We fly mapping surveys over quarries and woodland, and we train new pilots on the same aircraft. We need a battery-powered fixed-wing survey drone that takes off and lands vertically, built for us by a small light-aircraft and model workshop.

1. Sixty aircraft a year. The workshop cannot lay up or cure laminates, and hard steel tooling is not justified at this number.
2. Carry a 2.5 kg payload. Our usual camera has a 100 × 74 × 43 mm body, a lens 60 mm across and 58 mm long, and four M3 threads at 60 × 40 mm. It must look straight down.
3. Fly for 90 minutes at 80 km/h with the full payload.
4. Lift at least 1.5 times the full take-off weight in hover, for gusts.
5. Withstand 3 g turns and pull-ups at full payload.
6. Weigh no more than 16 kg at take-off, so that two people can carry it.
7. Span no more than 2.8 m. Taken apart for a van, no piece may be longer than 1.6 m.
8. Two people must rig it in ten minutes with hand keys.
9. Land on level gravel or mown grass, upright and unaided, and survive touching down with some sideways drift.
10. Stand in full sun between flights, at up to 40 °C in the shade. We fly in dry weather only, but the grass may be wet.
11. Have a stop control that a person can reach without putting a hand under or through a turning propeller. If its wiring fails on the ground, the motors must go dead.
12. Let trainees change packs, payload, servos and motors without cutting anything open.

---

**What the load cases come to**

1. I budget 10.45 kg with a 0.45 kg camera, or 12.5 kg with the full payload. Plastic skins will exceed that, so I size everything for 14.4 kg, or 141 N.
   - Hover: 141 / 4 = 35 N a rotor.
   - 3 g: 3 × 141 / 2 = 212 N a wing, taken as 215 N.
   - One lift rotor at full thrust with its partner stopped: 64 N × 0.396 m = 25 N m pitching the boom. I allow 27 N m.
   - Drifting landing: 70 N sideways on a leg and 35 N on the tail's foot.

**Hovering and cruising with different propellers**

2. Four fixed rotors lift and one tail propeller pushes. Tilting the lift rotors would save the fifth motor, but a 5.3-inch pitch advances only 0.135 m × 167 rev/s = 22 m/s at top speed. That is the cruise speed, so no thrust is left. A coarser propeller would waste power in hover.
3. The rotors stand 800 mm apart across and 792 mm apart lengthwise, on two booms under the wing. They lean 5° outward, so each rotor's thrust helps its torque to yaw the aircraft.
4. The wing spans 2.5 m and has about 0.57 m². At 80 km/h it needs a lift coefficient of 141 / (302 Pa × 0.57) = 0.82. A 1.8 m wing of the same mean chord would need 1.14, too near the stall.
5. A V-tail gives pitch and yaw with two surfaces. The fin below it is also the third foot, behind two boom legs.

**Drives against what they must move**

| Axis | Needed | Available |
|---|---|---|
| Lift rotor | 35 N, 0.75 N m | 0.8 N m rated; 64 N at 1.35 N m peak |
| Pusher | about 14 N, at a glide ratio of 10 | 80 N static; 1.3 N m rated, 2.1 peak |
| Aileron | 302 Pa × 0.39 m × (0.048 m)² × 0.3 = 0.08 N m | 0.35 N m rated, 1.0 peak |
| Ruddervator | 302 Pa × 0.26 m × (0.046 m)² × 0.3 = 0.05 N m | the same servo |

6. All five motors drive directly, each on two 6 × 15 × 5 mm ball bearings. Servo arms and horns are both 16 mm long, so servo torque reaches the surface 1:1. The 0.3 in the table is my allowance for the hinge-moment coefficient.

**A stiff wing without laminate**

7. Formed ASA skins give the shape and bought carbon tubes carry the load. An ASA shell alone would see about 112,000 N mm / (33 × 150 × 0.9 mm) = 25 MPa, in a thin plastic that softens in the sun.
8. At the root only the 20 × 17 mm joiner carries the bending. It sees 215 N × 0.52 m = 112 N m, and 112,000 / 375 mm³ = 300 MPa, about half of what I count on for such a tube.
9. The boom's 27 N m would twist a spar whose fibres run lengthwise. A 26 × 22.2 mm tube wound at 45° is bonded over the spar and takes it from the aluminium boom rib to the aluminium root rib. Its shear stress is 27,000 × 13 / 21,000 = 17 MPa. At the ribs' hubs the spar takes the moment alone, at 27,000 × 11 / 6,970 = 43 MPa, so that joint is to be tested.
10. ASA grows and carbon hardly does. The skins are fast to the tubes at the boom rib alone and slide elsewhere. Over the 293 mm to the root, 35 K gives 0.9 mm, and the gap is 1 mm.

**Booms, legs and tail**

11. Each boom is a 36 × 0.8 mm aluminium tube. Carbon would be lighter, but the tube also draws heat from the two controllers inside. Full rotor thrust gives about 40 MPa at the leg strut's holes, before stress concentration.
12. Aluminium hangers ring the tube and meet the boom rib metal to metal, so the plastic saddle is only a fairing.
13. An 8 × 5 mm carbon strut runs down each printed leg: 70 N × 189 mm / 42.6 mm³ = 310 MPa. The fin's strut is glass fibre, because the radio aerial beside it must stay in tune. It sees 35 N × 221 mm / 34.4 mm³ = 225 MPa.
14. The pusher bolts to an aluminium firewall in a bonded aluminium collar. A phenolic disc keeps motor heat from the plastic cone.

**Packs, payload and balance**

15. The payload hangs on four rubber mounts 22 mm behind the rotors' centre. Adding 2.5 kg there moves the balance by about 2 mm. Short packs far forward offset the tail.
16. Two 6S 22 Ah packs in series give 44.4 V. Hover draws 80 A; all motors at their limits draw 4 × 38 + 40 = 192 A. The battery plugs bear that for a minute, but only 120 A steadily. After 45 s in all above 120 A in a flight, the autopilot therefore stops the pusher and holds the whole draw to 120 A. Each lift motor then has about 30 A against 20 A in hover, and together they lift about (30 / 20)^⅔ = 1.3 times the weight.

**Cables and the stop button**

17. Battery leads are 8 AWG and motor leads 12 AWG. Each wing has one connector at the root and one at the boom; a boom's 76 A peak suits their 80 A contacts. No cable runs outside.
18. The stop button is on the nose's right flank, about 130 mm clear of the nearest rotor disc. Its two poles work in parallel, so that one bad contact stops no motor in flight. Plain poles would let the motors run on past one broken core, and shorted cores would hold them on with the button out. So one pole has a 1 kΩ resistor at the button and the other 3 kΩ. The power board feeds both with 12 V and measures each across 1 kΩ:
   - Closed and sound: 12 × 1 / (1 + 1) = 6 V and 12 × 1 / (3 + 1) = 3 V.
   - Button out, or a core broken: 0 V.
   - A feed core shorted to a return core: 12 V.
   - Both return cores shorted together: 12 × 0.5 / (0.75 + 0.5) = 4.8 V on both poles.
19. On the ground the board cuts the motors at any reading but 6 and 3 V. While the autopilot reports flight, one pole between 2 and 10 V keeps them on, with a warning, and the button still stops them. The two feed cores are joined at the board anyway, so their touching changes nothing.

**Making**

- Hull, hatch, wing and tail skins: ASA sheet formed over simple moulds. This needs draft, round edges and a seam on the split plane.
- Tips, control surfaces, legs, pods and fairings: printed ASA, with hollows shaped to print.
- Frames and most ribs: 3 mm plywood, laser cut with tabs and varnished.
- Skin webs and flat covers: laser-cut ASA.
- Root ribs, boom ribs and hangers: milled 6061-T6, with 3.1 mm inside corners in the ribs.
- Boom tubes: 6061-T6 tube, sawn, milled and drilled. Firewall, collar and tail rods: turned aluminium. Motor seats, horns, wing tie and cooling plate: laser-cut aluminium.
- Bought: motors, propellers, controllers, servos, carbon tubes, packs, avionics and connectors.

**Assembly and service**

1. Tab the deck, side plates and frames together. Add the joiner sleeve, rear joiner and wing tie.
2. Bond the strips, tail block and collar into the right half. Close both halves over the frame and add the fin.
3. Fit the electronics through the belly, then the cooling plate and pusher.
4. Thread each wing's ribs on its spar, bond the root and boom ribs to it in a jig, then close the skins. Fit the control surfaces and servos.
5. Fit the tail panels. Slide the wings on, with one M5 screw each, then the booms, with two M5 each. One 4 mm key does all six.
6. Fit the payload, belly cover, packs and hatch. Propellers go on last.

Packs come out through the hatch and the payload through the belly. Servos lie behind screwed covers, and motors unbolt from their mounts.

**Check against the brief**

- 1, workshop limits: met; no laminating and no steel moulds.
- 2, payload: the camera's threads and lens fit, over a 70 mm opening, but looking straight down is missed in cruise. The wing sits level on the hull and gains about 0.093 of lift coefficient per degree from −2.6°, so 0.82 takes 0.82 / 0.093 − 2.6 = 6° nose up, and the lens looks that far ahead. The payload's mounts must tilt it back as much, and the opening must follow. At 3 g each mount carries 3 × 24.5 / 4 = 18 N, to be set against its maker's rating.
- 3, 90 minutes: missed by estimate. The packs hold 977 Wh, of which 80% is usable. Less two minutes of hover, 660 Wh remain, and cruise takes about 14.1 N × 22.2 m/s / 0.6 = 520 W. That is about 75 minutes. The packs must grow to at least (1.5 × 520 + 120) / 0.8 = 1,125 Wh, and further for their own weight and for whatever a measured cruise, electronics included, draws beyond 520 W. The mass limit leaves 1.6 kg, but lift motors, loads and balance have to be worked out again.
- 4, lift: met at the packs' nominal voltage, with 256 / 141 = 1.8 in gusts, for up to 45 s a flight; after that missed, at about 1.3. To hold 1.5, the battery plugs, leads and power board must bear 4 × 20 A × 1.5^1.5 = 147 A steadily, and the lift motors 1.5 × 0.75 = 1.1 N m. The present motors are rated for 0.8 N m, so how long they bear even 1.3 times the weight is to be tested. On nearly empty packs the lift is to be tested.
- 5, 3 g: to be tested. The joiner holds by calculation, but the spars' splice and the bonds need a wing load test.
- 6, mass: met at an estimated 14.4 kg; with the larger packs it is to be weighed.
- 7, size: met; span 2.5 m, longest piece the 1.39 m fuselage.
- 8, rigging time: to be tested.
- 9, landing: it stands on three feet. The carbon struts' 310 MPa is about half of what I count on, as in the joiner; the glass fibre strut's 225 MPa must still be checked against its maker's strength, and a landing with drift tested. The pusher's disc clears the ground by only 24 mm, so grass is to be tested. Mown grass often stands higher, so the autopilot starts the pusher only after a climb of 10 m, and stops it before the landing descent.
- 10, sun and wet grass: the root gap allows for 35 K over assembly temperature; hotter skins are to be tested, and past about 38 K the gap closes and must grow. What the packs and electronics reach in the closed hull is to be measured against their limits. A plate shields the power board from spray. The hatch and vents have no seals, so there is no rain rating.
- 11, stop control: met; it is reached from the nose, between discs 410 mm apart. On the ground a cut lead, one broken core or a short between feed and return cores takes the readings away from 6 and 3 V, and the motors go dead.
- 12, service: met.

Three weak spots remain. Flutter is unchecked. It must be calculated, then tested at rising speeds away from people, and may call for balance weights on arms outside the wing and tail, for the control surfaces' noses are too small to hold them. The motor feeds have no fuses of their own, only the 175 A main fuse. Each boom's feed and the pusher's needs a fuse at the power board that carries its peak for a minute and blows before its lead burns. Fuse and lead have to be sized together, for a fuse that carries a boom's 76 A may be too slow for a 12 AWG lead. The balance must stay near a third of the chord, just behind the rotors' centre, so every payload needs a balance check.

The model that follows has neither the larger packs, the battery circuit for 147 A, the lift motors for 1.1 N m, the tilted payload mounts with their opening nor the feeds' fuses yet, and no balance weights. Its release waits for these five, for the weights if flutter calls for them, and for every check and test still open.

design.py (build123d, millimetres) builds the pieces and their assembly, and ends with product, the parts list, where each made piece names the folder of its shop programs. Its other words: bodies: what moves as one, the first standing still; joins: how the copies of a body hold; joints: a tree, each at 0 in the pose drawn; loops: pins that close a linkage; cables: drawn only; order: each copy with the way it comes from, and how far; show: about six seconds of the product at work; carries: the load of its use; yearly: how many are made in a year; spec: the ratings, loads, sizes and flows of such a product; drives: what moves each axis; tools: tool points with their payload; balances: it walks, flies, swims or balances. Part 1 of 4:

FILE: design.py
"""VTOL survey drone: four lift rotors on two booms, a tail pusher, ailerons and a V-tail.

The nose points to -y and the left wing to +x. Handed pieces are drawn for the left side.
"""

import math
from bisect import bisect
from collections import namedtuple
from functools import cache

from build123d import *


HULL_SKIN = 1.0
WING_SKIN, TAIL_SKIN = 0.9, 1.0
PRINT_WALL, PRINT_NOSE = 0.9, 1  # a printed shell is thicker at a swept leading edge
PLY = 3
BOND = 0.15  # glue line
SKIN_BOND, TRIM = 0.19, BOND / 2  # glue line on the outside of a formed skin, and what a bonded edge is trimmed short
PLAY = 0.25  # on a diameter that slides in a printed or laser-cut hole
SEAM = 0.8  # gap round hatches and control surfaces
M2_CLEAR, M3_CLEAR, M4_CLEAR, M5_CLEAR = 2.4, 3.4, 4.5, 5.5
M2_INSERT, M3_INSERT = (3, 3), (4, 4)  # brass heat-set inserts: hole, length
M5_WASHER = (10, 1, 5.3)  # ISO 7089: outside, thickness, bore
MILL_RADIUS, LEAD_IN = 3.1, 0.5  # inside corners and chamfers of milled pieces

# Fuselage: y, half width, bottom, top, fullness of the section
HULL = [
    (-463, 0, 156, 156, 2.3),
    (-440, 49, 127, 185, 2.3),
    (-390, 77, 113, 212, 2.3),
    (-300, 97, 99, 249, 2.3),
    (-200, 103, 89, 273, 2.3),
    (-100, 103, 82, 286, 2.3),
    (0, 100, 79, 293, 2.3),
    (100, 96, 82, 292, 2.3),
    (200, 90, 92, 284, 2.3),
    (320, 78, 116, 274, 2.3),
    (450, 62, 147, 267, 2.3),
    (600, 43, 184, 263, 2.25),
    (720, 33, 202, 263, 2.1),
    (790, 27, 211.5, 264.5, 2.0),
    (848, 25, 215, 265, 2.0),
    (900, 25, 215, 265, 2.0),
]
NOSE_Y, END_Y, RUN_OUT_Y = HULL[0][0], HULL[-2][0], HULL[-1][0]  # the form runs on past the trimmed end
BLEND, DRAFT = 12, 3  # width of the wing root's blend on the hull, and its draft
STUB_EDGE, STUB_LIP = 2, 0.4  # the formed root's trailing edge and rim are round
HATCH_FRONT, HATCH_SLOPE, HATCH_LENGTH = (-391, 197), 13, 370
OPENING_RADIUS = 2.5
RIM_WIDTH, RIM_BAR = 7, 14
TONGUE_WIDTH = 30
PEG, PEG_STEM, PEG_Y = (8, 5), 4, (21, 293)  # centre the hatch in its rim: diameter, height
RIM_LUG = (5, 2.5)  # on two frames, in notches of the hatch's rim: width, depth of the notch
STRIP, CHIN_STRIP_Y = (14, 0.9), -420  # backs the halves' seam: width, thickness; its front end
LATCH_Y, LATCH_SLOT, LATCH_TRAVEL = -60, (22, 5), 7
BOLT_D, BOLT_DEPTH, KEEPER = 3, 4.2, (36, 8)  # the latch's bolt under the skin, and its keeper
VENT, VENT_HOLE, VENT_PITCH = (22, 7.6, 1.2), 5.5, 12
HATCH_VENT, TAIL_VENT = (46, -154), (28, 406)  # x, y
GNSS_Y, GNSS_SIZE, GNSS_TOP = 124, (48, 56), 303
GNSS_LEAD = (12, 5)  # x and diameter of the aerial lead's hole
BELLY_Z, BELLY_Y = 118, (-33, 241)  # belly cover
BELLY_SCREWS = (-22, 230)
LENS_HOLE, KEY_HOLE = 70, 10
PITOT, PITOT_MAST = (-22, -400), 8  # x, y: under the chin, ahead of every opening
SWITCH, SWITCH_HOLE = (-405, 160), 12  # y, z: on the nose's right flank
COOLER_Y, COOLER_SLOPE, COOLER_SUNK = 346, 13, 3  # cooling plate in the rear belly
COOLER, COOLER_FRAME, COOLER_OPENING, COOLER_SCREWS = (46, 180, 1), (58, 188, 4.4), (38, 160), (26, 170)
COMPASS, COMPASS_Y, COMPASS_Z = (20, 28, 8), 532, 251.5  # in the tail cone, far from the packs' and booms' leads
CARRIER_SCREW_Y, CARRIER_END, CARRIER_WIDTH, CARRIER_TIP = 414, 558, 12, (8, 8)  # its screw lies over the cooling opening
INLETS, INLET_SLOT = [(x, 150) for x in (-30, -18, 18, 30)], (40, 6)  # cooling air
SPLASH_Y, SPLASH_THICK = (90, 205), 0.8  # over the inlets

# Frame inside the fuselage
NOSE_FRAME_Y, MAIN_FRAME_Y, REAR_FRAME_Y, TAIL_FRAME_Y = -360, -45, 250, 440
TAB, TAB_PLAY = 20, 0.2
SIDE_X, SIDE_Z = 60, (150, 261, 240)  # inner face; bottom, top at the front, top at the back
SIDE_TABS, DECK_TABS = (170, 222), (-10, 105, 220)
TRAY_Z, TRAY_TAB_X = 119, 26
DECK_Z, WINDOW_Y = 205, 107
PACK, PACK_Y = (58, 172, 90), -270  # short packs, far forward, put the centre of gravity between the rotors, at a third of the chord
STOP_Y, STOP = PACK_Y + PACK[1] / 2 + 1, (84, 12)  # behind the packs; the nose frame stops them in front
FUSE, FUSE_Y = (54, 20, 16), -130
STRAP_WIDTH, STRAP_THICK, STRAP_Y = 20, 1.2, (PACK_Y - 40, PACK_Y + 40)
PACK_PLUG, PACK_PLUG_AT = (29, 14), (26, 231)
CAMERA_Y, CAMERA_BODY, CAMERA_LENS, CAMERA_SCREWS = 22, (100, 74, 43), (60, 58), (60, 40)  # the payload hangs near the centre of gravity
DAMPER_D, DAMPER_H, DAMPER_PITCH = 15, 15, 90
DAMPER_NOTCH, PAYLOAD_SLIDE = 22, 24  # in the belly's rim, under the front dampers; the payload slides aft to pass the rim
STACK_Y, STACK_HOLES, STACK_SIZE = 164, (68, 88), (90, 98)
POST_LONG, POST_SHORT, BOARD_THICK = 40, 20, 1.6
# The power board's parts face the belly's opening. Screw terminals and headers: x, y on the board
BATTERY_TERMINALS, BATTERY_LUG = {"plus": (16, -41.5), "minus": (-16, -41.5)}, 14  # two a pole, under a lug with two holes
BOOM_TERMINALS = {"plus": (37.5, -6), "minus": (37.5, 8)}  # and their mirror images
PUSHER_TERMINALS = {"plus": (7, 41.5), "minus": (-7, 41.5)}
TERMINAL_HEIGHT = 9
HEADERS = {"autopilot": (-39, 27), "camera": (39, 21), "radio": (39, 32), "regulator": (-22, 42), "stop": (22, 42)}
AUTOPILOT, RECEIVER, RADIO, REGULATOR = (44, 76, 18), (36, 62, 12), (36, 68, 14), (30, 44, 12)
PUSHER_ESC, PUSHER_ESC_Y, RADIO_Y, UNIT_SCREWS = (36, 72, 16), 43, -45, 50  # on the cooling plate

# Wing
WING_Z, ROOT_X, TIP_X = 238, 106, 1124  # the upturned tip is a piece of its own
TRAILING_Y, ROOT_CHORD, TIP_CHORD = 168, 280, 190
WING_THICK, WING_CAMBER, EDGE = 0.12, 0.025, 0.7  # shares of the chord; half the trailing edge
ROOT_GAP, SKIN_GAP = 0.3, 1  # the skins grow toward the fuselage in the sun
TIP_RADIUS = 157
# angle, leading edge, chord, thickness
TIP = [
    (0, TRAILING_Y - TIP_CHORD, TIP_CHORD, WING_THICK * TIP_CHORD),
    (8, -21.5, 189, 21.6),
    (16, -20.5, 186.5, 20),
    (24, -17, 180, 17.8),
    (31.5, -5, 165, 15),
    (38, 13, 143, 12),
    (44, 38, 114, 9),
    (48, 62, 86, 6.4),
    (51, 86, 60, 4.2),
    (52.5, 111, 34, 2.4),
]
MAIN_SPAR, REAR_SPAR = (16, 5.5), (98, 4.5)  # y, height over the chord
MAIN_JOINER, REAR_JOINER, JOINER_SLEEVE = (20, 17, 600), (14, 10, 256), (22, 20.1, 2 * ROOT_X)  # outside, bore, length
MAIN_SLEEVE, OUTER_TUBE, REAR_TUBE = (22, 20.1, 630), (14, 12, 515), (12, 10.1, 1013)
# A boom's pitching moment, 27 N m at most, runs from the boom rib through the torque tube to the root rib, and from there into both joiners
TORQUE_TUBE, HUB = (26, 22.2, 263), (25.2, 20)  # over the main spar, between the hubs of the two ribs: diameter, length
SPAR_BUSH, TIP_SOCKET = (20, 14.1, 12), 20  # the outer spar lies in the main spar on two bushes
REAR_JOINER_AT, REAR_PLAY, REAR_FLOAT = (92, 4.8), 0.1, 1  # in a slot of the root rib: play in height, and along the chord
WEBS, SKIN_WEB, WEB_LAP = {"nose": -44, "front": -3, "middle": 39, "rear": 82}, 0.8, 6  # y of the webs that stiffen the skins
WEB_CHORD, WEB_POST = 3.5, 6
NOSE_STRIP = (10, 0.5)  # backs the leading edge's seam: depth, thickness
RIB_WIDTH, RIB_BOSS, RIB_WEB, RIB_WALL = 7, 12, 1.5, 1.5  # the milled ribs' I-section, wider at the screws
ROOT_BAYS = [(-9, 3, RIB_WALL), (29, 40.5, RIB_WALL), (75.5, 83, RIB_WALL)]  # pockets: from, to, flange
BOOM_BAYS = [(-72, -35, RIB_WALL), (-13, 3, 2.5), (29, 90, RIB_WALL)]  # the first is a window
BOOM_RIB_END, KEYHOLE = 124, 13  # plywood ribs are open under the torque tube
END_RIB_X, INNER_RIB_X, OUTER_RIB_X = 132, 250, 556
RIB_END = 0.88  # share of the chord at which ribs end
SERVO_LEAD_Z, GROMMET = 9.5, (6, 4, 9, 1.5)  # where the aileron lead passes the boom rib's web: hole, bore, flange and its thickness
PLUG_AT, PLUG, SOCKET, PLUG_NOSE = (58, 6), (31, 11), (33, 13), (29, 9, 13)  # 2 + 5 pole connector
PLUG_LENGTH, SOCKET_LENGTH = 18, 20
PLUG_FLOAT, CONTACT = 1, (6, 12, 20)  # play across the nose, which the floating contacts follow; 80 A contacts: diameter, length, pitch
SIGNAL_PIN, SIGNAL_PINS = (1, 8), [(-4, 1.6), (0, 1.6), (4, 1.6), (-2, -1.6), (2, -1.6)]
BOOM_PLUG_Z, BOOM_LEADS_Z, SOCKET_FLANGE = (-11, 2), -2.8, (37, 17, 1.5)  # face and back of the plug, whose leads leave at its side
LOCK_AT = (ROOT_X + ROOT_GAP + HUB[1] / 2, -21)
TIE, TIE_Z, TIE_SLOT = (14, 5), 3, (20.4, 6.4)  # width, thickness; the lock screw draws it against the roof of its slot

# Control surfaces and their servos
AILERON_X0, AILERON_HINGE, AILERON_NOSE = 730, (120, 3.3), 6
AILERON_RANGE, RUDDERVATOR_RANGE = [-28, 22], [-20, 28]
COVE = 4.5  # from the hinge to the skin's edge
AILERON_TUBE, HINGE_WIRE, HINGE_PLAY, KNUCKLE = (6, 4, 408), 2, 0.3, 8  # ailerons turn on a carbon tube, ruddervators on a wire
WEB_Y, WEB_THICK = 110.5, 2
ARM, ARM_THICK, LINK, LINK_PIN, CLEVIS, CLEVIS_WIDTH = 16, 2, 50, 2, 16, 8
SERVO_X, SERVO_Y, SERVO_THICK, SERVO_LEAD = (-36, -6), (-22.5, 7.5), 10, -12
SERVO_LUGS = [(-21, -26), (-21, 11)]
BAY_TILT, BAY_CENTRE, BAY_SIZE, BAY_DEPTH = 3, (-17, -7), 54, 6.6
FRAME_SIZE, FRAME_TOP = 63, 4.4
COVER_THICK, COVER_SCREWS = 1, [(-39, -29), (5, 15)]

# Booms
BOOM_X, BOOM_Z, BOOM_D, BOOM_WALL = 400, 207, 36, 0.8
BOOM_SCREWS = (-24, 113)
ROTOR_Y, ROTOR_CANT, ROTOR_TILT = 396, 5, 2  # leaning outward, each rotor's thrust yaws the aircraft the same way as its torque
POD_NECK, POD_LAP = 76, 40  # seam between pod and tube
POD_SCREWS, NUT_BAR, NUT_BAR_Z = (POD_NECK + 8, POD_NECK + 32), (8, 34, 4), -13.6  # from below, into a bar inside the spigot
POD = [(26, -19), (35, -13), (40, 0), (40.5, 9), (39, 17)]  # radius, height over the boom's axis
POD_BORE, POD_FLOOR, POD_WALL = 63, 4, 1.6
SEAT_SPACER = (5, POD_FLOOR, 3.2)  # takes the screws' preload past the plastic
NECK = [(20, 32, -17, 16), (34, 26, -18, 17.5), (48, 21, -18, 18), (62, 18.6, -18, 18), (POD_NECK, 18, -18, 18)]  # y, half width, bottom, top
SADDLE_RADIUS = 19.2
SADDLE = [(-150, SADDLE_RADIUS), (-125, 19.8), (-105, 23), (-85, 31), (-60, 34), (0, 34), (70, 34), (130, 34), (160, 30), (180, 22), (200, SADDLE_RADIUS)]  # y, top
SADDLE_FOOT, SADDLE_WALL = 9, 1.2  # its lower edge, over the boom's axis
SADDLE_CELLS, SADDLE_ROOM = [(-80, -49), (-46, 22), (25, 89), (92, 146)], 14.5  # from, to; half their width
HANGER_BORE, HANGER_WALL, HANGER_LENGTH, HANGER_SEAT = BOOM_D + 0.2, 1.5, 12, 29  # the boom screws clamp its shoulder to the boom rib
SPIGOT, SPIGOT_BORES, BOOM_SCREW_BORES = (8, 3), (8.1, 8.7), (M5_CLEAR, 6)  # front and rear; the rear holes take up errors of pitch
LEG, LEG_LEAN = [(12, -128, 92, 17), (70, -108, 78, 15), (140, -84, 61, 13), (204, -61, 46, 12)], 3  # depth, leading edge, chord, thickness
STRUT, STRUT_Y, STRUT_SWEEP, STRUT_TOP = (8, 5, 215), -68, 6.5, 18.5  # runs through both walls of the boom
FOOT_THICK = 3
LIFT_ESC, LIFT_ESC_Y = (67, 12), 240
LIFT_MOTOR, LIFT_BASE_Z = (60, 30), -2
LIFT_BOLTS, SEAT_BOLTS, SEAT_THICK = 25, 48, 4
PROP_BOLTS, PROP_SEAT, PROP_HUB, PROP_CAP = 12, 3, (20, 7), 2
# radius, leading edge, chord, thickness, pitch angle, rise
LIFT_BLADE = [
    (6, -7.5, 15, 5, 0, 0),
    (16, -8.5, 18, 5.5, 8, 0.5),
    (29, -11, 28, 5.5, 18, 2),
    (45, -16, 44, 5, 21, 3),
    (64, -19, 49, 4.5, 18, 3),
    (100, -18, 44, 3.6, 13, 3),
    (140, -15, 35, 2.6, 9, 3),
    (179, -12, 26, 1.8, 7, 3),
    (192, -9, 20, 1.3, 7, 3),
    (197, -5, 12, 0.9, 7, 3),
]
ROTOR_ANGLES = (143, 128, 76, 92)  # front left, front right, rear left, rear right

# Tail
TAIL_Z, TAIL_DIHEDRAL, TAIL_ROOT = 236, 32.8, 43
TAIL_LEAD = 597
TAIL_TIP = [(0, 141), (14, 134), (27, 123), (38, 109), (47, 93), (54, 74), (59, 54), (62.5, 36), (64, 24)]  # span, chord; a piece of its own
TAIL_EDGE_Y, TAIL_EDGE_SWEEP, TAIL_THICK = 812, 4.7, 0.105
RUDDERVATOR_MID, RUDDERVATOR_SPAN, RUDDERVATOR_CHORD, RUDDERVATOR_NOSE, RUDDERVATOR_COVE = 191, 258, 46, 5, 3.8
TAIL_ROD_Y, TAIL_ROD, TAIL_ROD_FROM, TAIL_SLEEVE = 677, (10, 125), 9, (12, 10.1, 90)
TAIL_ROD_BORE = (7.5, 56)  # in its outer end
TAIL_ROOT_RIB, TAIL_RIB_X, TAIL_BLOCK = 13, 135, 16
TAIL_BAYS, TAIL_RIM = [(606, 668.5), (685.5, 711.5), (724.5, 743), (753, 764)], 1.8  # windows in root rib and fairing: from, to
TAIL_LOCK, TAIL_LOCK_SEAT = 49, 9
TAIL_DOWEL, TAIL_DOWEL_Y, TIP_DOWEL_Y, TAIL_PLUG_Y, TAIL_PLUG = (4, 16), 748, -70, 718, (8, 12)
FIN = [  # depth, leading edge, chord, thickness
    (15, 592, 231, 19),
    (80, 648, 184, 17),
    (140, 701, 140, 15),
    (210, 764, 87, 12),
    (228, 783, 66, 11),
    (237, 797, 45, 10),
]
FIN_STRUT, FIN_STRUT_Y, FIN_STRUT_SWEEP, FIN_STRUT_TOP = (8, 6, 245), 706, 24, 14  # of glass fibre, which leaves the aerial beside it in tune
AERIAL, AERIAL_AT = (5, 100), (70, 7.6)  # diameter, length; along the strut and behind it
KEEL_SLOT, KEEL_SLOT_Y, SHOE = (22, 9), 727, (18, 1.2)
PUSHER_Z, PUSHER_MOTOR, PUSHER_BOLTS = 240, (50, 48), 30
FIREWALL_D, FIREWALL_BORE, FIREWALL_DEPTH, FIREWALL_FLANGE, FIREWALL_FLOOR = 45, 37.6, 13, 2, 4
COLLAR, HEAD_HOLE, HEAT_BREAK = (47.7, 45.1, 22), 6.4, (44, 1.5)  # outside, bore, length; in the skin; under the motor
FIREWALL_SCREWS, FIREWALL_SCREW_DEPTH = (-30, 60, 120, 210), 8  # angles below +x
PHASE_HOLE, SHAFT_HOLE = (9, 13.5), 8
PUSHER_HUB, PUSHER_SHAFT, PUSHER_ANGLE = (26, 12), 8, 17.4
PUSHER_BLADE = [
    (8, -9, 18, 9, 0, 0),
    (20, -10, 21, 9, 20, 1),
    (38, -15, 34, 7, 36, 2),
    (65, -17, 42, 5.5, 31, 2),
    (100, -16, 41, 4.4, 23, 2),
    (145, -13, 33, 3, 16, 2),
    (190, -9, 22, 1.9, 12, 2),
    (209, -6, 15, 1.3, 11, 2),
    (216, -3, 8, 0.9, 11, 2),
]

LOW = (Align.CENTER, Align.CENTER, Align.MIN)
HIGH = (Align.CENTER, Align.CENTER, Align.MAX)


def sin(degrees):
    return math.sin(math.radians(degrees))


def cos(degrees):
    return math.cos(math.radians(degrees))


def tan(degrees):
    return math.tan(math.radians(degrees))


# Datums
WING = Pos(0, 0, WING_Z)
HATCH = Pos(0, *HATCH_FRONT) * Rot(HATCH_SLOPE, 0, 0)
BOOM = Pos(BOOM_X, 0, BOOM_Z)
PANEL = Pos(0, 0, TAIL_Z) * Rot(0, -TAIL_DIHEDRAL, 0)
HANGING = Rot(0, 90, 0)  # a span along x, turned to point down
LEG_AT = Rot(0, LEG_LEAN, 0) * HANGING
FIN_AT = Pos(0, 0, PUSHER_Z) * HANGING
FIN_STRUT_AT = Pos(0, FIN_STRUT_Y, 0) * Rot(0, 0, FIN_STRUT_SWEEP)  # in the fin
AILERON_SPAN = TIP_X - AILERON_X0 - 2 * SEAM
AILERON_AT = Pos((AILERON_X0 + TIP_X) / 2, *AILERON_HINGE)
RUDDERVATOR_AT = Pos(RUDDERVATOR_MID, TAIL_EDGE_Y + RUDDERVATOR_MID * tan(TAIL_EDGE_SWEEP) - RUDDERVATOR_CHORD / cos(TAIL_EDGE_SWEEP), 0) * Rot(0, 0,
    TAIL_EDGE_SWEEP)
TAIL_JOINT = RUDDERVATOR_SPAN / 2 + SEAM
TAIL_TIP_AT = RUDDERVATOR_AT * Pos(TAIL_JOINT, 0, 0)
BAY = Pos(0, -LINK, 0) * Rot(BAY_TILT, 0, 0)  # the servo's output, seen from the hinge
MOTOR_AT = Rot(ROTOR_TILT, 0, 0) * Pos(0, 0, LIFT_BASE_Z)  # in a pod whose neck points to +y
FIREWALL_AT = Pos(0, END_Y, PUSHER_Z) * Rot(-90, 0, 0)


# ---------------------------------------------------------------- Lofted forms

def between(rows, at):
    """The row at this value of the first column, on a smooth curve through the rows."""
    k = min(max(bisect([row[0] for row in rows], at) - 1, 0), len(rows) - 2)

    def rate(i, column):
        if i in (0, len(rows) - 1):
            a, b = (rows[0], rows[1]) if i == 0 else (rows[-2], rows[-1])
            return (b[column] - a[column]) / (b[0] - a[0])
        a, b, c = rows[i - 1:i + 2]
        before, after = b[0] - a[0], c[0] - b[0]
        return ((b[column] - a[column]) / before * after + (c[column] - b[column]) / after * before) / (before + after)

    step = rows[k + 1][0] - rows[k][0]
    t = (at - rows[k][0]) / step
    return [(1 + 2 * t) * (1 - t) ** 2 * rows[k][c] + t * t * (3 - 2 * t) * rows[k + 1][c] + step * t * (1 - t) * ((1 - t) * rate(k, c) - t * rate(k + 1,
        c)) for c in range(1, len(rows[0]))]


@cache
def hull_rows(inset):
    """The hull's rows, moved inward; they run by the root of the distance from the nose, which rounds it."""
    rows = [(0, *HULL[0][1:])]
    for y, *sizes, full in HULL[1:]:
        if inset:
            slopes = [(b - a) / 2 for a, b in zip(hull_size(y - 1), hull_size(y + 1))]
            sizes = [size + way * inset * math.hypot(1, slope) for size, way, slope in zip(sizes, (-1, 1, -1), slopes)]
        rows.append((math.sqrt(y - NOSE_Y - inset), *sizes, full))
    return rows


def hull_size(y, inset=0):
    return between(hull_rows(inset), math.sqrt(y - NOSE_Y - inset))


def hull_x(y, z, inset=0):
    """Half the hull's width at this place."""
    half, z0, z1, full = hull_size(y, inset)
    return half * max(1 - abs((2 * z - z0 - z1) / (z1 - z0)) ** full, 0) ** (1 / full)


def hull_z(x, y, inset=0, side=1):
    """Height of the hull's back (side 1) or belly (side -1)."""
    half, z0, z1, full = hull_size(y, inset)
    return (z0 + z1) / 2 + side * (z1 - z0) / 2 * (1 - abs(x / half) ** full) ** (1 / full)


def on_hull(x, y, inset=0, side=1):
    """A place on the back or belly, with z along the outward normal and y lengthwise."""
    across = Vector(1, 0, hull_z(x + 0.5, y, inset, side) - hull_z(x - 0.5, y, inset, side))
    along = Vector(0, 1, hull_z(x, y + 0.5, inset, side) - hull_z(x, y - 0.5, inset, side))
    normal = across.cross(along) * side
    return Plane((x, y, hull_z(x, y, inset, side)), along.cross(normal), normal).location


def on_flank(y, z, inset=0):
    """A place on the right flank, with z along the outward normal."""
    normal = Vector(-1, hull_x(y - 0.5, z, inset) - hull_x(y + 0.5, z, inset), hull_x(y, z - 0.5, inset) - hull_x(y, z + 0.5, inset))
    return Plane((-hull_x(y, z, inset), y, z), normal.cross(Vector(0, 0, 1)), normal).location


def oval(half, z0, z1, full, angle):
    reach = (abs(cos(angle)) ** full + abs(sin(angle)) ** full) ** (-1 / full)
    return half * reach * cos(angle), (z0 + z1) / 2 + (z1 - z0) / 2 * reach * sin(angle)


def smooth(points, closed=False):
    return Edge.make_spline([Vector(p) for p in points], periodic=closed, parameters=list(range(len(points) + closed)))


def hull_stations(y0, y1, inset=0, crowd=15):
    """Where the hull's sections stand: they crowd toward the nose."""
    first, last = ((math.sqrt(max(y - NOSE_Y - inset, 0.04)) + crowd) ** 2 for y in (y0, y1))
    return [NOSE_Y + inset + (math.sqrt(station) - crowd) ** 2 for station in steps(first, last, max(round((last - first) / 52), 2))]


def hull(y0, y1, inset=0, start=-90, sweep=360):
    """The hull from y0 to y1, all round or over a sector that a flat face closes."""
    wires = []
    for y in hull_stations(y0, y1, inset):
        size = hull_size(y, inset)
        if sweep == 360:
            wires.append(Wire([smooth([(x, y, z) for x, z in (oval(*size, start + 15 * i) for i in range(24))], closed=True)]))
        else:
            points = [(x, y, z) for x, z in (oval(*size, start + sweep * i / 16) for i in range(17))]
            wires.append(Wire([smooth(points), Edge.make_line(points[-1], points[0])]))
    return Solid.make_loft(wires)


Foil = namedtuple("Foil", "lead chord thick camber edge", defaults=(0, EDGE))


def foil_point(foil, t, inset=0):
    """y and z on a NACA four-digit section; t runs from -1 under the trailing edge, by 0 at the nose, to 1."""
    def point(t):
        u = t * t
        half = 5 * foil.thick * (0.2969 * abs(t) - 0.126 * u - 0.3516 * u ** 2 + 0.2843 * u ** 3 - 0.1036 * u ** 4) + foil.edge * u
        mean = foil.camber * foil.chord * (1 - ((u - 0.4) / (0.4 if u < 0.4 else 0.6)) ** 2)
        return complex(foil.lead + foil.chord * u, mean + (half if t > 0 else -half))

    along = point(t + 1e-6) - point(t - 1e-6)
    p = point(t) - 1j * inset * along / abs(along)
    return p.real, p.imag


def foil_z(foil, y, side, inset=0):
    return foil_point(foil, side * math.sqrt((y - foil.lead) / foil.chord), inset)[1]


def foil_wire(foil, x=0, inset=0, end=1):
    """The section across x, cut square at this share of its chord."""
    points = [(x, *foil_point(foil, math.sqrt(end) * k / 12, inset)) for k in range(-12, 13)]
    return Wire([smooth(points), Edge.make_line(points[-1], points[0])])


def foil_face(foil, inset=0, end=1):
    """The section in a sketch: its chord along x."""
    return Face(Plane.YZ.location.inverse() * foil_wire(foil, 0, inset, end))


def fin(rows, inset=0, end=1):
    """A symmetric blade along x through rows of span, leading edge, chord and thickness."""
    return Solid.make_loft([foil_wire(Foil(*row[1:]), row[0], inset, end) for row in rows])


def wing_foil(x):
    chord = ROOT_CHORD + (TIP_CHORD - ROOT_CHORD) * (x - ROOT_X) / (TIP_X - ROOT_X)
    return Foil(TRAILING_Y - chord, chord, WING_THICK * chord, WING_CAMBER)


def wing(x0, x1, inset=0, end=1):
    return Solid.make_loft([foil_wire(wing_foil(x), x, inset, end) for x in (x0, x1)], ruled=True)


def tail_tip_foil(chord):
    return Foil(RUDDERVATOR_CHORD - chord, chord, TAIL_THICK * chord)


TAIL_CHORD = TAIL_EDGE_Y + TAIL_ROOT * tan(TAIL_EDGE_SWEEP) - TAIL_LEAD
TAIL_ENDS = [(Pos(TAIL_ROOT, 0, 0), Foil(TAIL_LEAD, TAIL_CHORD, TAIL_THICK * TAIL_CHORD)), (TAIL_TIP_AT, tail_tip_foil(TAIL_TIP[0][1]))]
WING_ENDS = [(Pos(x, 0, 0), wing_foil(x)) for x in (ROOT_X + SKIN_GAP, TIP_X - TRIM)]


def tail(inset=0, end=1):
    return Solid.make_loft([place * foil_wire(foil, 0, inset, end) for place, foil in TAIL_ENDS], ruled=True)


def stub_foil(edge=STUB_EDGE):
    return wing_foil(ROOT_X)._replace(chord=ROOT_CHORD - STUB_EDGE, edge=edge)


def stub(inset=0, edge=STUB_EDGE):
    """The wing's root on the hull: its section, with a round trailing edge, blended into the hull's side."""
    foil = stub_foil(edge)
    rim = [(complex(*foil_point(foil, k / 14)), complex(*foil_point(foil, k / 14, -1))) for k in range(-14, 15)]
    back = foil.lead + foil.chord + edge
    rim.append((complex(back, 0), complex(back + 1, 0)))

    def ring(t, inset=inset, flat=None):
        points = []
        for p, out in rim:
            p, way = p + 1j * WING_Z, out - p
            far, end, side = p + BLEND * way, ROOT_X - max(inset, STUB_LIP), hull_x(p.real, p.imag) - 1
            a, b, c = complex(end, 0), complex(side, (end - side) * tan(DRAFT)), complex(hull_x(far.real, far.imag) - 3.5, BLEND)
            spot, along = (1 - t) ** 2 * a + 2 * t * (1 - t) * b + t * t * c, (1 - t) * (b - a) + t * (c - b)
            spot += 1j * inset * along / abs(along)
            q = p + spot.imag * way
            points.append((flat or spot.real, q.real, q.imag))
        return Wire([smooth(points[:-1]), Edge.make_three_point_arc(points[-2], points[-1], points[0])])

    rings = [ring(0, flat=ROOT_X - max(inset, STUB_LIP)), *[ring(k / 4) for k in range(1, 5)]]
    lip, foot = [] if inset else [ring(0, STUB_LIP, ROOT_X)], ring(1, flat=20 - inset)
    sides = [Shell.make_loft(rings), *[Shell.make_loft(pair, ruled=True) for pair in ([*lip, rings[0]], [rings[-1], foot]) if len(pair) == 2]]
    return Solid(Shell([Face([*lip, *rings][0]), *[face for side in sides for face in side.faces()], Face(foot)])).fix()


def block(x, y, z):
    """A box between pairs of limits."""
    return Solid.make_box(x[1] - x[0], y[1] - y[0], z[1] - z[0], Plane((x[0], y[0], z[0])))


def rod(d, x0, x1, y=0, z=0):
    """A cylinder along x."""
    return Solid.make_cylinder(d / 2, x1 - x0, Plane((x0, y, z), z_dir=(1, 0, 0)))


def pin(d, z0, z1, x=0, y=0):
    """A cylinder along z."""
    return Solid.make_cylinder(d / 2, z1 - z0, Plane((x, y, z0)))


def handed(part):
    return mirror(part, Plane.YZ)


def mirrored_outline(points):
    """A face between a curve on the right of the y axis and its mirror image."""
    left = [(-x, y) for x, y in points[::-1]]
    return Face(Wire([Edge.make_spline([Vector(p) for p in points]), Edge.make_line(points[-1], left[0]), Edge.make_spline([Vector(p) for p in left]),
        Edge.make_line(left[-1], points[0])]))


def steps(a, b, count):
    return [a + (b - a) * k / count for k in range(count + 1)]


def graded(a, b, count):
    """Steps that close up toward b, for a rounded end."""
    return [b - (b - a) * t ** 1.5 for t in steps(1, 0, count)]


def grid(pitch_x, pitch_y, y=0):
    return [(i * pitch_x / 2, y + j * pitch_y / 2) for i in (1, -1) for j in (1, -1)]


def circle_of(d, angles):
    return [(d / 2 * cos(a), d / 2 * sin(a)) for a in angles]


# ---------------------------------------------------------------- Fuselage

HATCH_VENT_AT, TAIL_VENT_AT = on_hull(*HATCH_VENT), on_hull(*TAIL_VENT)
LATCH_AT = on_hull(0, LATCH_Y, HULL_SKIN + 0.1)
PITOT_AT, SWITCH_AT = on_hull(*PITOT, -BOND, -1), on_flank(*SWITCH, -BOND)
KEEL_SLOT_AT = Pos(0, KEEL_SLOT_Y, hull_z(0, KEEL_SLOT_Y, side=-1)) * Rot(COOLER_SLOPE, 0, 0)
COOLER_AT = Pos(0, COOLER_Y, hull_z(0, COOLER_Y, side=-1) + COOLER_SUNK) * Rot(COOLER_SLOPE, 0, 0)  # the plate's inner face
LINING = HULL_SKIN + BOND
SPLASH_Z = BELLY_Z - PLY - SPLASH_THICK


def slot(length, width, depth):
    """A slot along y, through a skin at z = 0."""
    with BuildPart() as cutter:
        with BuildSketch():
            SlotOverall(length, width, rotation=90)
        extrude(amount=depth, both=True)
    return cutter.part


def vent_holes(place):
    return [place * Pos(0, y, 0) for y in (-VENT_PITCH / 2, VENT_PITCH / 2)]


def side_cuts():
    """What the router takes out of a fuselage half, seen from the side: y and z."""
    with BuildSketch() as cuts:
        with Locations(Pos(*HATCH_FRONT) * Rot(0, 0, HATCH_SLOPE) * Pos(-SEAM, 0)):
            RectangleRounded(HATCH_LENGTH + 2 * SEAM, 80, OPENING_RADIUS, align=(Align.MIN, Align.MIN))
        with Locations((BELLY_Y[0] - SEAM, BELLY_Z)):
            RectangleRounded(BELLY_Y[1] - BELLY_Y[0] + 2 * SEAM, 80, OPENING_RADIUS, align=(Align.MIN, Align.MAX))
    return cuts.sketch


def root_holes(socket=True):
    """Ways for the joiners, the wing tie and the connector: y, and height over the chord."""
    with BuildSketch() as holes:
        for at, joiner in ((MAIN_SPAR, JOINER_SLEEVE), (REAR_JOINER_AT, REAR_JOINER)):
            with Locations(at):
                Circle(joiner[0] / 2 + BOND)
        with Locations((LOCK_AT[1], TIE_Z + TIE[1] / 2)):
            SlotOverall(TIE[0] + TIE[1] + 2 * BOND, TIE[1] + 2 * BOND)
        if socket:
            with Locations(PLUG_AT):
                SlotOverall(SOCKET[0] + 2 * BOND, SOCKET[1] + 2 * BOND)
    return holes.sketch


def fuselage_room():
    return hull(NOSE_Y, RUN_OUT_Y + 1, HULL_SKIN, -92, 184).fuse(stub(HULL_SKIN))


def firewall_screw_places():
    """On the tail collar, with z pointing outward."""
    return [FIREWALL_AT * Rot(0, 0, angle) * Pos(COLLAR[0] / 2, 0, -FIREWALL_SCREW_DEPTH) * Rot(0, 90, 0) for angle in FIREWALL_SCREWS]


def cooler_window():
    with BuildSketch() as window:
        RectangleRounded(COOLER[0] + SEAM, COOLER[1] + SEAM, 5)
    return window.sketch


def tail_holes():
    """Holes in the left half for the tail's rod and lead and the firewall's screws: place, with z outward, and diameter."""
    return [*[(PANEL * Pos(TAIL_ROOT, y, 0) * Rot(0, 90, 0), d + 1.5) for y, d in ((TAIL_ROD_Y, TAIL_ROD[0]), (TAIL_PLUG_Y, TAIL_PLUG[0]))],
        *[(place * Pos(0, 0, 10), HEAD_HOLE) for place in firewall_screw_places()[:2]]]


@cache
def fuselage_half():
    outside, room, openings, holes = hull(NOSE_Y, RUN_OUT_Y, 0, -90, 180).fuse(stub()), fuselage_room(), side_cuts(), root_holes()
    window, keel_slot = cooler_window(), slot(*KEEL_SLOT, 5)
    with BuildPart() as half:
        add(outside)
        add(room, mode=Mode.SUBTRACT)
        split(bisect_by=Plane.XZ.offset(TRIM - END_Y))
        add(block((-5, TRIM), (NOSE_Y - 1, END_Y), (0, GNSS_TOP)), mode=Mode.SUBTRACT)
        extrude(Plane.YZ.offset(-5) * openings, ROOT_X, mode=Mode.SUBTRACT)
        extrude(WING * (Plane.YZ.offset(ROOT_X - 5) * holes), 10, mode=Mode.SUBTRACT)
        add([place * pin(d, -20, 0) for place, d in tail_holes()], mode=Mode.SUBTRACT)
        extrude(COOLER_AT * window, 8, both=True, mode=Mode.SUBTRACT)
        add(KEEL_SLOT_AT * keel_slot, mode=Mode.SUBTRACT)
    return half.part


def make_fuselage_left():
    half = fuselage_half()
    with BuildPart() as shell:
        add(half)
        add([place * pin(VENT_HOLE, -5, 5) for place in vent_holes(TAIL_VENT_AT)], mode=Mode.SUBTRACT)
        add(pin(GNSS_LEAD[1], WING_Z + 40, GNSS_TOP, GNSS_LEAD[0], GNSS_Y), mode=Mode.SUBTRACT)
    return shell.part


def nose_holes():
    """Holes in the right half for the pitot probe and the arming switch: place, with z outward, and diameter."""
    return [(PITOT_AT, PITOT_MAST), (SWITCH_AT, SWITCH_HOLE)]


def make_fuselage_right():
    half = handed(fuselage_half())
    with BuildPart() as shell:
        add(half)
        add([place * pin(d, -5, 5) for place, d in nose_holes()], mode=Mode.SUBTRACT)
    return shell.part


def lining(y0, y1, width, thick, side, under):
    """A strip that lies inside the seam along the back (side 1) or the belly (-1)."""
    def section(y):
        outer, inner = ([(x, y, hull_z(x, y, inset, side)) for x in steps(-width / 2, width / 2, 4)] for inset in (under, under + thick))
        return Wire([smooth(outer), Edge.make_line(outer[-1], inner[-1]), smooth(inner[::-1]), Edge.make_line(inner[0], outer[0])])

    return Solid.make_loft([section(y) for y in steps(y0, y1, 8)])


def seam_strip(y0, y1, side):
    """Bonded half its width into the right half; the left half laps on the rest."""
    with BuildPart() as strip:
        add(lining(y0 + BOND, y1 - BOND, *STRIP, side, HULL_SKIN + BOND / 3))  # the form's draft opens the glue line at the seam
    return strip.part


def make_chin_strip():
    return seam_strip(CHIN_STRIP_Y, NOSE_FRAME_Y, -1)


def make_front_keel_strip():
    return seam_strip(NOSE_FRAME_Y + PLY, MAIN_FRAME_Y, -1)


def make_front_back_strip():  # from behind the latch's keeper
    return seam_strip(MAIN_FRAME_Y + 30, REAR_FRAME_Y, 1)


def strip_boss(y0, y1, z):
    """A block that hangs from a back strip, down to z."""
    return block((-STRIP[0] / 2, STRIP[0] / 2), (y0, y1), (z, hull_z(STRIP[0] / 2, y1, HULL_SKIN + STRIP[1] / 3)))


def make_middle_back_strip():  # with a boss for the compass's carrier, which bears on the face of its insert
    strip = seam_strip(REAR_FRAME_Y + PLY, TAIL_FRAME_Y, 1)
    with BuildPart() as piece:
        add([strip, strip_boss(CARRIER_SCREW_Y - M3_INSERT[0], CARRIER_SCREW_Y + M3_INSERT[0], COMPASS_Z + BOND)])
        with Locations((0, CARRIER_SCREW_Y, COMPASS_Z)):
            Cylinder(M3_INSERT[0] / 2, M3_INSERT[1] + 2, align=LOW, mode=Mode.SUBTRACT)
    return piece.part


def make_rear_back_strip():  # spaces the tail block from the tail frame, and has a funnel for the tip of the compass's carrier
    strip, (width, length) = seam_strip(TAIL_FRAME_Y + PLY, TAIL_ROD_Y - TAIL_BLOCK / 2, 1), CARRIER_TIP
    mouth = CARRIER_END - length
    with BuildPart() as piece:
        add([strip, strip_boss(mouth, CARRIER_END, COMPASS_Z - 2 * PLY)])
        for y, play in ((mouth, 3), (mouth + length / 3, PLAY), (CARRIER_END, PLAY)):
            with BuildSketch(Plane.XZ.offset(-y)), Locations((0, COMPASS_Z - PLY / 2)):
                Rectangle(width + play, PLY + play)
        loft(ruled=True, mode=Mode.SUBTRACT)
    return piece.part


def make_compass_carrier():  # keys the compass to the fuselage's axis, and comes out with it through the cooling opening
    width, length = CARRIER_TIP
    with BuildPart() as carrier:
        with BuildSketch():
            SlotCenterPoint((0, (CARRIER_SCREW_Y + COMPASS_Y) / 2), (0, CARRIER_SCREW_Y), CARRIER_WIDTH)
            with Locations((0, CARRIER_END - length)):
                SlotOverall(2 * length, width, rotation=90)
            with Locations((0, COMPASS_Y)):
                RectangleRounded(COMPASS[0] + 2 * PLY, COMPASS[1] + 2 * PLY, PLY)
                Rectangle(COMPASS[0] + TAB_PLAY, COMPASS[1] + TAB_PLAY, mode=Mode.SUBTRACT)
            with Locations((0, CARRIER_SCREW_Y)):
                Circle(M3_CLEAR / 2, mode=Mode.SUBTRACT)
        extrude(amount=PLY)
    return carrier.part


def make_rear_keel_strip():
    return seam_strip(TAIL_FRAME_Y + PLY, TAIL_ROD_Y - TAIL_BLOCK / 2, -1)


def make_cooling_frame():  # joins the halves round the cooling plate
    width, length, top = COOLER_FRAME
    room, window = COOLER_AT.inverse() * hull(COOLER_Y - length, COOLER_Y + length, LINING + 0.05, 180, 180), cooler_window()
    with BuildPart() as seat:
        with BuildSketch(Plane.XY.offset(top)):
            RectangleRounded(width, length, 6)
        extrude(amount=-top - COOLER_SUNK - 2)
        add(room, mode=Mode.INTERSECT)
        extrude(window, -COOLER_SUNK - 2, mode=Mode.SUBTRACT)
        with BuildSketch():
            RectangleRounded(*COOLER_OPENING, 2)
            with Locations(*grid(*COOLER_SCREWS)):
                Circle(M3_INSERT[0] / 2)
        extrude(amount=top, mode=Mode.SUBTRACT)
    return seat.part


UNIT_SCREW_PLACES = [(0, y + end * UNIT_SCREWS / 2) for y in (RADIO_Y, PUSHER_ESC_Y) for end in (-1, 1)]


def make_cooling_plate():  # carries the radio and the pusher's controller, with its outside in the airflow
    with BuildPart() as plate:
        with BuildSketch():
            RectangleRounded(*COOLER[:2], 4.6)
            with Locations(*grid(*COOLER_SCREWS), *UNIT_SCREW_PLACES):
                Circle(M3_CLEAR / 2, mode=Mode.SUBTRACT)
        extrude(amount=-COOLER[2])
    return plate.part


def hatch_form(inset=0, past=0):
    return HATCH.inverse() * hull(HATCH_FRONT[0] - 20 - past, HATCH_FRONT[0] + HATCH_LENGTH + 10 + past, inset, -20 - inset, 220 + 2 * inset)


def make_hatch():
    holes = [LATCH_AT * slot(*LATCH_SLOT, 5), *[place * pin(VENT_HOLE, -5, 5) for place in vent_holes(HATCH_VENT_AT)]]
    with BuildPart() as hatch:
        add(hatch_form())
        add(hatch_form(HULL_SKIN, 1), mode=Mode.SUBTRACT)
        add(block((-ROOT_X, ROOT_X), (0, HATCH_LENGTH), (SEAM, 80)), mode=Mode.INTERSECT)
        add([HATCH.inverse() * hole for hole in holes], mode=Mode.SUBTRACT)
    return hatch.part


def hatch_outline(y0, y1, height, less=0):
    """The hull's inside, cut by a plane at this height over the hatch's seam."""
    spots = [(y, (HATCH * Pos(0, y, height)).position) for y in (y0 + (y1 - y0) * t ** 1.5 for t in steps(0, 1, 20))]
    return mirrored_outline([(hull_x(p.Y, p.Z, HULL_SKIN + BOND / 2) - less, y) for y, p in spots])


def rim_opening(y):
    """Half the width inside the hatch's rim, this far along it."""
    at = (HATCH * Pos(0, y, 0)).position
    return hull_x(at.Y, at.Z, HULL_SKIN + BOND / 2) - RIM_WIDTH


def along_rim(y):
    """How far along the hatch's rim the middle of the cross frame at y lies."""
    return (y + PLY / 2 - HATCH_FRONT[0] - PLY / 2 * sin(HATCH_SLOPE)) / cos(HATCH_SLOPE)


PEG_PLACES = [(s * (rim_opening(y) - (PEG[0] / 2 + 0.2) * math.hypot(1, rim_opening(y + 0.5) - rim_opening(y - 0.5))), y) for y in PEG_Y for s in (1, -1)]


def make_hatch_rim():
    with BuildPart() as rim:
        with BuildSketch():
            add(hatch_outline(-RIM_BAR / 2, HATCH_LENGTH + RIM_BAR / 2, 0))
            add(hatch_outline(RIM_BAR / 2, HATCH_LENGTH - RIM_BAR / 2, 0, RIM_WIDTH), mode=Mode.SUBTRACT)
            for y in (along_rim(NOSE_FRAME_Y), along_rim(MAIN_FRAME_Y)):
                with Locations((0, y)):
                    Rectangle(2 * (rim_opening(y) + RIM_LUG[1]) + TAB_PLAY, PLY + 1, mode=Mode.SUBTRACT)
        extrude(amount=-PLY)
    return rim.part


def make_hatch_frame():
    with BuildPart() as frame:
        with BuildSketch():
            add(hatch_outline(1, HATCH_LENGTH - 70, PLY))
            add(hatch_outline(2 * RIM_BAR, HATCH_LENGTH - 70 - RIM_BAR, PLY, RIM_WIDTH), mode=Mode.SUBTRACT)
            with Locations(*PEG_PLACES):
                Circle(PEG_STEM / 2 + BOND / 2, mode=Mode.SUBTRACT)
        extrude(amount=PLY)
    return frame.part


def make_hatch_peg():
    with BuildPart() as peg:
        Cylinder(PEG[0] / 2, PEG[1], align=HIGH)
        chamfer(peg.edges().group_by(Axis.Z)[0], 1.6)
        Cylinder(PEG_STEM / 2, PLY - 0.2, align=LOW)
    return peg.part


def make_hatch_tongue():  # hooks under the rim's front bar
    root, heel = RIM_BAR / 2 + 1, 2 * RIM_BAR - 2
    with BuildPart() as tongue:
        with BuildSketch(Plane.YZ):
            Polygon((root, 0), (root, -PLY - 1.2), (root - 5, -PLY - 0.2), (root - 7, -PLY - 1.2), (root - 7, -PLY - 3.6), (root + 6, -PLY - 3.6),
                (heel, -2), (heel, 0), align=None)
        extrude(amount=TONGUE_WIDTH / 2, both=True)
    return tongue.part


def make_latch_keeper():  # takes the bolt, between the rim's rear bar and both halves' skins
    front = HATCH_LENGTH + SEAM + 0.2
    eye = HATCH.inverse() * LATCH_AT * Pos(0, 0, -BOLT_DEPTH) * Rot(-90, 0, 0)
    with BuildPart() as keeper:
        add(HATCH.inverse() * hull(LATCH_Y, LATCH_Y + 70, HULL_SKIN + BOND, 0, 180))
        add(block((-KEEPER[0] / 2, KEEPER[0] / 2), (front, front + KEEPER[1]), (0.1, 30)), mode=Mode.INTERSECT)
        with BuildSketch(Plane(eye)):
            SlotOverall(BOLT_D + 4, BOLT_D + 0.8)
        extrude(amount=50, mode=Mode.SUBTRACT)
    return keeper.part


def make_vent():
    length, width, height = VENT
    with BuildPart() as vent:
        with BuildSketch():
            SlotOverall(length, width, rotation=90)
        extrude(amount=height)
        with GridLocations(0, VENT_PITCH, 1, 2):
            Cylinder(VENT_HOLE / 2 - BOND, 3, align=HIGH)
            Cylinder(VENT_HOLE / 2 - BOND - 1, 8, mode=Mode.SUBTRACT)
    return vent.part

def make_antenna_housing():
    width, length = GNSS_SIZE
    back = Pos(0, -GNSS_Y, -GNSS_TOP) * hull(GNSS_Y - length, GNSS_Y + length, -SKIN_BOND, 0, 180)
    with BuildPart() as housing:
        with BuildSketch():
            RectangleRounded(width - 4, length - 4, 11)
        extrude(amount=-20, taper=-7)
        chamfer(housing.faces().sort_by(Axis.Z)[-1].edges(), 1.8)
        with BuildSketch(Plane.XY.offset(-1.6)):
            RectangleRounded(width - 9, length - 9, 8.5)
        extrude(amount=-20, mode=Mode.SUBTRACT)
        add(back, mode=Mode.SUBTRACT)
    return housing.part


def belly_form(inset=0, past=0):
    return hull(BELLY_Y[0] - past, BELLY_Y[1] + past, inset, 180 - inset, 180 + 2 * inset)


def belly_holes():
    with BuildSketch() as holes:
        for y, d in ((CAMERA_Y, LENS_HOLE), (BELLY_SCREWS[0], KEY_HOLE), (BELLY_SCREWS[1], KEY_HOLE)):
            with Locations((0, y)):
                Circle(d / 2)
        with Locations(*INLETS):
            SlotOverall(*INLET_SLOT, rotation=90)
    return holes.sketch


def make_belly_cover():
    holes = belly_holes()
    with BuildPart() as cover:
        add(belly_form())
        add(belly_form(HULL_SKIN, 1), mode=Mode.SUBTRACT)
        split(bisect_by=Plane.XY.offset(BELLY_Z - SEAM), keep=Keep.BOTTOM)
        extrude(holes, BELLY_Z, dir=(0, 0, 1), mode=Mode.SUBTRACT)
    return cover.part


def belly_ring(y0, y1, z, hole, gap=BOND, tabs=False):
    def outline(a, b, less):
        return mirrored_outline([(hull_x(y, z, HULL_SKIN + gap) - less, y) for y in steps(a, b, 8)])

    with BuildPart() as ring:
        with BuildSketch():
            add(outline(y0, y1, 0))
            if tabs:
                with Locations((0, (y0 + y1) / 2)):
                    Rectangle(TAB, y1 - y0 + 2 * PLY)
            add(outline(BELLY_SCREWS[0] + 10, BELLY_SCREWS[1] - 10, RIM_WIDTH + 2), mode=Mode.SUBTRACT)
            with Locations(*[(0, y) for y in BELLY_SCREWS]):
                Circle(hole / 2, mode=Mode.SUBTRACT)
        extrude(amount=PLY)
    return ring.part


def make_belly_rim():
    with BuildPart() as rim:
        add(belly_ring(MAIN_FRAME_Y + PLY, REAR_FRAME_Y, BELLY_Z, 6 + BOND, TRIM, tabs=True))
        with BuildSketch():
            with Locations((0, CAMERA_Y - DAMPER_PITCH / 2 + DAMPER_NOTCH / 2)), GridLocations(DAMPER_PITCH, 0, 2, 1):
                SlotOverall(2 * DAMPER_NOTCH, DAMPER_NOTCH, rotation=90)
        extrude(amount=PLY, mode=Mode.SUBTRACT)
    return rim.part


def make_belly_frame():
    return belly_ring(BELLY_Y[0] + 1, BELLY_Y[1] - 1, BELLY_Z - PLY, M4_CLEAR)


def make_splash_plate():  # turns the inlets' air fore and aft, so that no spray reaches the power board
    with BuildPart() as plate:
        with BuildSketch():
            add(mirrored_outline([(hull_x(y, SPLASH_Z, HULL_SKIN + 2 * BOND), y) for y in steps(*SPLASH_Y, 4)]))
        extrude(amount=SPLASH_THICK)
    return plate.part


def frame(y, windows, slots, under_hatch=False):
    """A cross frame from y to y + PLY, drawn in x and z. Windows and slots: x, z, width, height."""
    size = [pick(pair) for pick, *pair in zip((min, max, min, min), *(hull_size(at, HULL_SKIN + BOND) for at in (y, y + PLY)))]
    with BuildPart() as plate:
        with BuildSketch():
            add(Face(Wire([smooth([oval(*size, 15 * k - 90) for k in range(24)], closed=True)])))
            if under_hatch:
                with Locations((0, HATCH_FRONT[1] + (y - HATCH_FRONT[0]) * tan(HATCH_SLOPE) - PLY - 0.2)):
                    Rectangle(2 * ROOT_X, 100, align=(Align.CENTER, Align.MIN), mode=Mode.SUBTRACT)
                    with GridLocations(2 * (rim_opening(along_rim(y)) + RIM_LUG[1]) - RIM_LUG[0], 0, 2, 1):
                        Rectangle(RIM_LUG[0], 2 * PLY - 0.4)
            for x, z, width, height in windows:
                with Locations((x, z)):
                    RectangleRounded(width, height, min(width, height) / 3, mode=Mode.SUBTRACT)
            for x, z, width, height in slots:
                with Locations((x, z)):
                    Rectangle(width + TAB_PLAY, height + TAB_PLAY, mode=Mode.SUBTRACT)
        extrude(amount=PLY)
    return plate.part


TRAY_SLOTS = [(s * TRAY_TAB_X, TRAY_Z + PLY / 2, TAB, PLY) for s in (1, -1)]
SIDE_SLOTS = [(s * (SIDE_X + PLY / 2), z, PLY, TAB) for s in (1, -1) for z in SIDE_TABS]
BELLY_SLOT = [(0, BELLY_Z + PLY / 2, TAB, PLY)]


def make_nose_frame():
    return frame(NOSE_FRAME_Y, [(s * 36, 161, 62, 56) for s in (1, -1)], TRAY_SLOTS, under_hatch=True)


def make_main_frame():
    windows = [(0, 168, 100, 66), (0, 102, 60, 18), (0, 257, 70, 14), *[(s * 80, 186, 16, 70) for s in (1, -1)]]
    return frame(MAIN_FRAME_Y, windows, TRAY_SLOTS + SIDE_SLOTS + BELLY_SLOT + [(s * PACK_PLUG_AT[0], PACK_PLUG_AT[1], *PACK_PLUG) for s in (1, -1)],
        under_hatch=True)


def make_rear_frame():
    return frame(REAR_FRAME_Y, [(0, 224, 104, 82), (0, 150, 104, 48)], SIDE_SLOTS + BELLY_SLOT)


def make_tail_frame():
    return frame(TAIL_FRAME_Y, [(0, 212, 96, 80), (0, 175, 42, 40)], [])


def make_side_plate():  # drawn in y and z
    y0, y1, (z0, z1, z2) = MAIN_FRAME_Y + PLY, REAR_FRAME_Y, SIDE_Z
    holes = root_holes(socket=False)
    with BuildPart() as plate:
        with BuildSketch():
            Polygon((y0, z0), (y1, z0), (y1, z2), (REAR_SPAR[0] + 15, z1), (y0, z1), align=None)
            with Locations(*[((y0 + y1) / 2, z) for z in SIDE_TABS]):
                Rectangle(y1 - y0 + 2 * PLY, TAB)
            add(Pos(0, WING_Z) * holes, mode=Mode.SUBTRACT)
            with Locations(*[(y, DECK_Z + PLY / 2) for y in DECK_TABS]):
                Rectangle(TAB + TAB_PLAY, PLY + TAB_PLAY, mode=Mode.SUBTRACT)
            with Locations(((y0 + y1) / 2, (z0 + DECK_Z) / 2)), GridLocations(70, 0, 4, 1):
                RectangleRounded(60, 40, 12, mode=Mode.SUBTRACT)
            for y, z, length, height in ((175, 228, 100, 18), (56, 223, 46, 17), (-17, 224, 32, 18)):
                with Locations((y, z)):
                    SlotOverall(length, height, mode=Mode.SUBTRACT)
        extrude(amount=PLY)
    return plate.part


def make_deck():
    y0, y1 = MAIN_FRAME_Y + PLY, REAR_FRAME_Y
    with BuildPart() as deck:
        with BuildSketch():
            with Locations((0, (y0 + y1) / 2)):
                Rectangle(2 * SIDE_X, y1 - y0 - 2 * BOND)
            with Locations(*[(0, y) for y in DECK_TABS]):
                Rectangle(2 * (SIDE_X + PLY), TAB)
            for y, width, length in ((CAMERA_Y, 72, 98), (86, 96, 18), (WINDOW_Y, 52, 14), (230, 96, 22)):
                with Locations((0, y)):
                    RectangleRounded(width, length, 6, mode=Mode.SUBTRACT)
            with Locations(*grid(DAMPER_PITCH, DAMPER_PITCH, CAMERA_Y)):
                Circle(M4_CLEAR / 2, mode=Mode.SUBTRACT)
            with Locations(*grid(*STACK_HOLES, STACK_Y)):
                Circle(M3_CLEAR / 2, mode=Mode.SUBTRACT)
        extrude(amount=PLY)
    return deck.part


def make_battery_tray():
    y0, y1 = NOSE_FRAME_Y + PLY, MAIN_FRAME_Y
    with BuildPart() as tray:
        with BuildSketch():
            add(mirrored_outline([(hull_x(y, TRAY_Z, HULL_SKIN + BOND), y) for y in steps(y0, y1, 8)]))
            with Locations((0, (y0 + y1) / 2)), GridLocations(2 * TRAY_TAB_X, 0, 2, 1):
                Rectangle(TAB, y1 - y0 + 2 * PLY)
            with Locations(*[(s * (PACK[0] + STRAP_THICK / 2 + 0.6), y) for s in (1, -1) for y in STRAP_Y]):
                SlotOverall(STRAP_WIDTH + 5, 3, rotation=90, mode=Mode.SUBTRACT)
            with Locations((0, PACK_Y)), GridLocations(PACK[0], 54, 2, 3):
                RectangleRounded(38, 36, 10, mode=Mode.SUBTRACT)
            with Locations((0, STOP_Y + PLY / 2)), GridLocations(2 * TRAY_TAB_X, 0, 2, 1):
                Rectangle(TAB + TAB_PLAY, PLY + TAB_PLAY, mode=Mode.SUBTRACT)
            with Locations((0, (FUSE_Y + FUSE[1] / 2 + y1) / 2)):
                RectangleRounded(130, 56, 16, mode=Mode.SUBTRACT)
            with Locations((0, FUSE_Y)), GridLocations(FUSE[0] + 44, 0, 2, 1):
                RectangleRounded(32, FUSE[1] + 6, 8, mode=Mode.SUBTRACT)
        extrude(amount=PLY)
    return tray.part


def make_pack_stop():  # drawn in x and z
    with BuildPart() as stop:
        with BuildSketch():
            Rectangle(*STOP, align=(Align.CENTER, Align.MIN))
            with GridLocations(2 * TRAY_TAB_X, 0, 2, 1):
                Rectangle(TAB, 2 * PLY)
        extrude(amount=PLY)
    return stop.part


def make_root_plate():  # backs the stub's end
    holes = root_holes()
    with BuildPart() as plate:
        with BuildSketch():
            add(foil_face(stub_foil(), HULL_SKIN + BOND, RIB_END))
            add(holes, mode=Mode.SUBTRACT)
        extrude(amount=PLY)
    return plate.part


def make_wing_tie():  # holds both wings in
    with BuildPart() as tie:
        with BuildSketch():
            SlotOverall(2 * LOCK_AT[0] + TIE[0], TIE[0])
            with GridLocations(2 * LOCK_AT[0], 0, 2, 1):
                Circle(2.5, mode=Mode.SUBTRACT)  # M5
            with GridLocations(LOCK_AT[0] - 8, 0, 2, 1):
                SlotOverall(LOCK_AT[0] - 14, TIE[0] / 2, mode=Mode.SUBTRACT)
        extrude(amount=TIE[1])
    return tie.part


def make_payload_plate():
    with BuildPart() as plate:
        with BuildSketch():
            RectangleRounded(DAMPER_PITCH + 18, DAMPER_PITCH + 18, 9)
            RectangleRounded(40, 76, 10, mode=Mode.SUBTRACT)
            with Locations(*grid(DAMPER_PITCH, DAMPER_PITCH)):
                Circle(M4_CLEAR / 2, mode=Mode.SUBTRACT)
            with Locations(*grid(*CAMERA_SCREWS)):
                Circle(M3_CLEAR / 2, mode=Mode.SUBTRACT)
        extrude(amount=PLY)
    return plate.part


def make_avionics_plate():  # cables rise past it between its four ears
    with BuildPart() as plate:
        with BuildSketch():
            RectangleRounded(AUTOPILOT[0] + 4, AUTOPILOT[1], 3)
            for x, y in grid(*STACK_HOLES):
                SlotCenterPoint((x * 0.75, y * 0.85), (x, y), 11)
            with Locations(*grid(*STACK_HOLES)):
                Circle(M3_CLEAR / 2, mode=Mode.SUBTRACT)
        extrude(amount=PLY)
    return plate.part


def make_power_board():
    with BuildPart() as board:
        with BuildSketch():
            RectangleRounded(*STACK_SIZE, 3)
            with Locations(*grid(*STACK_HOLES)):
                Circle(1.6, mode=Mode.SUBTRACT)
        extrude(amount=BOARD_THICK)
    return board.part
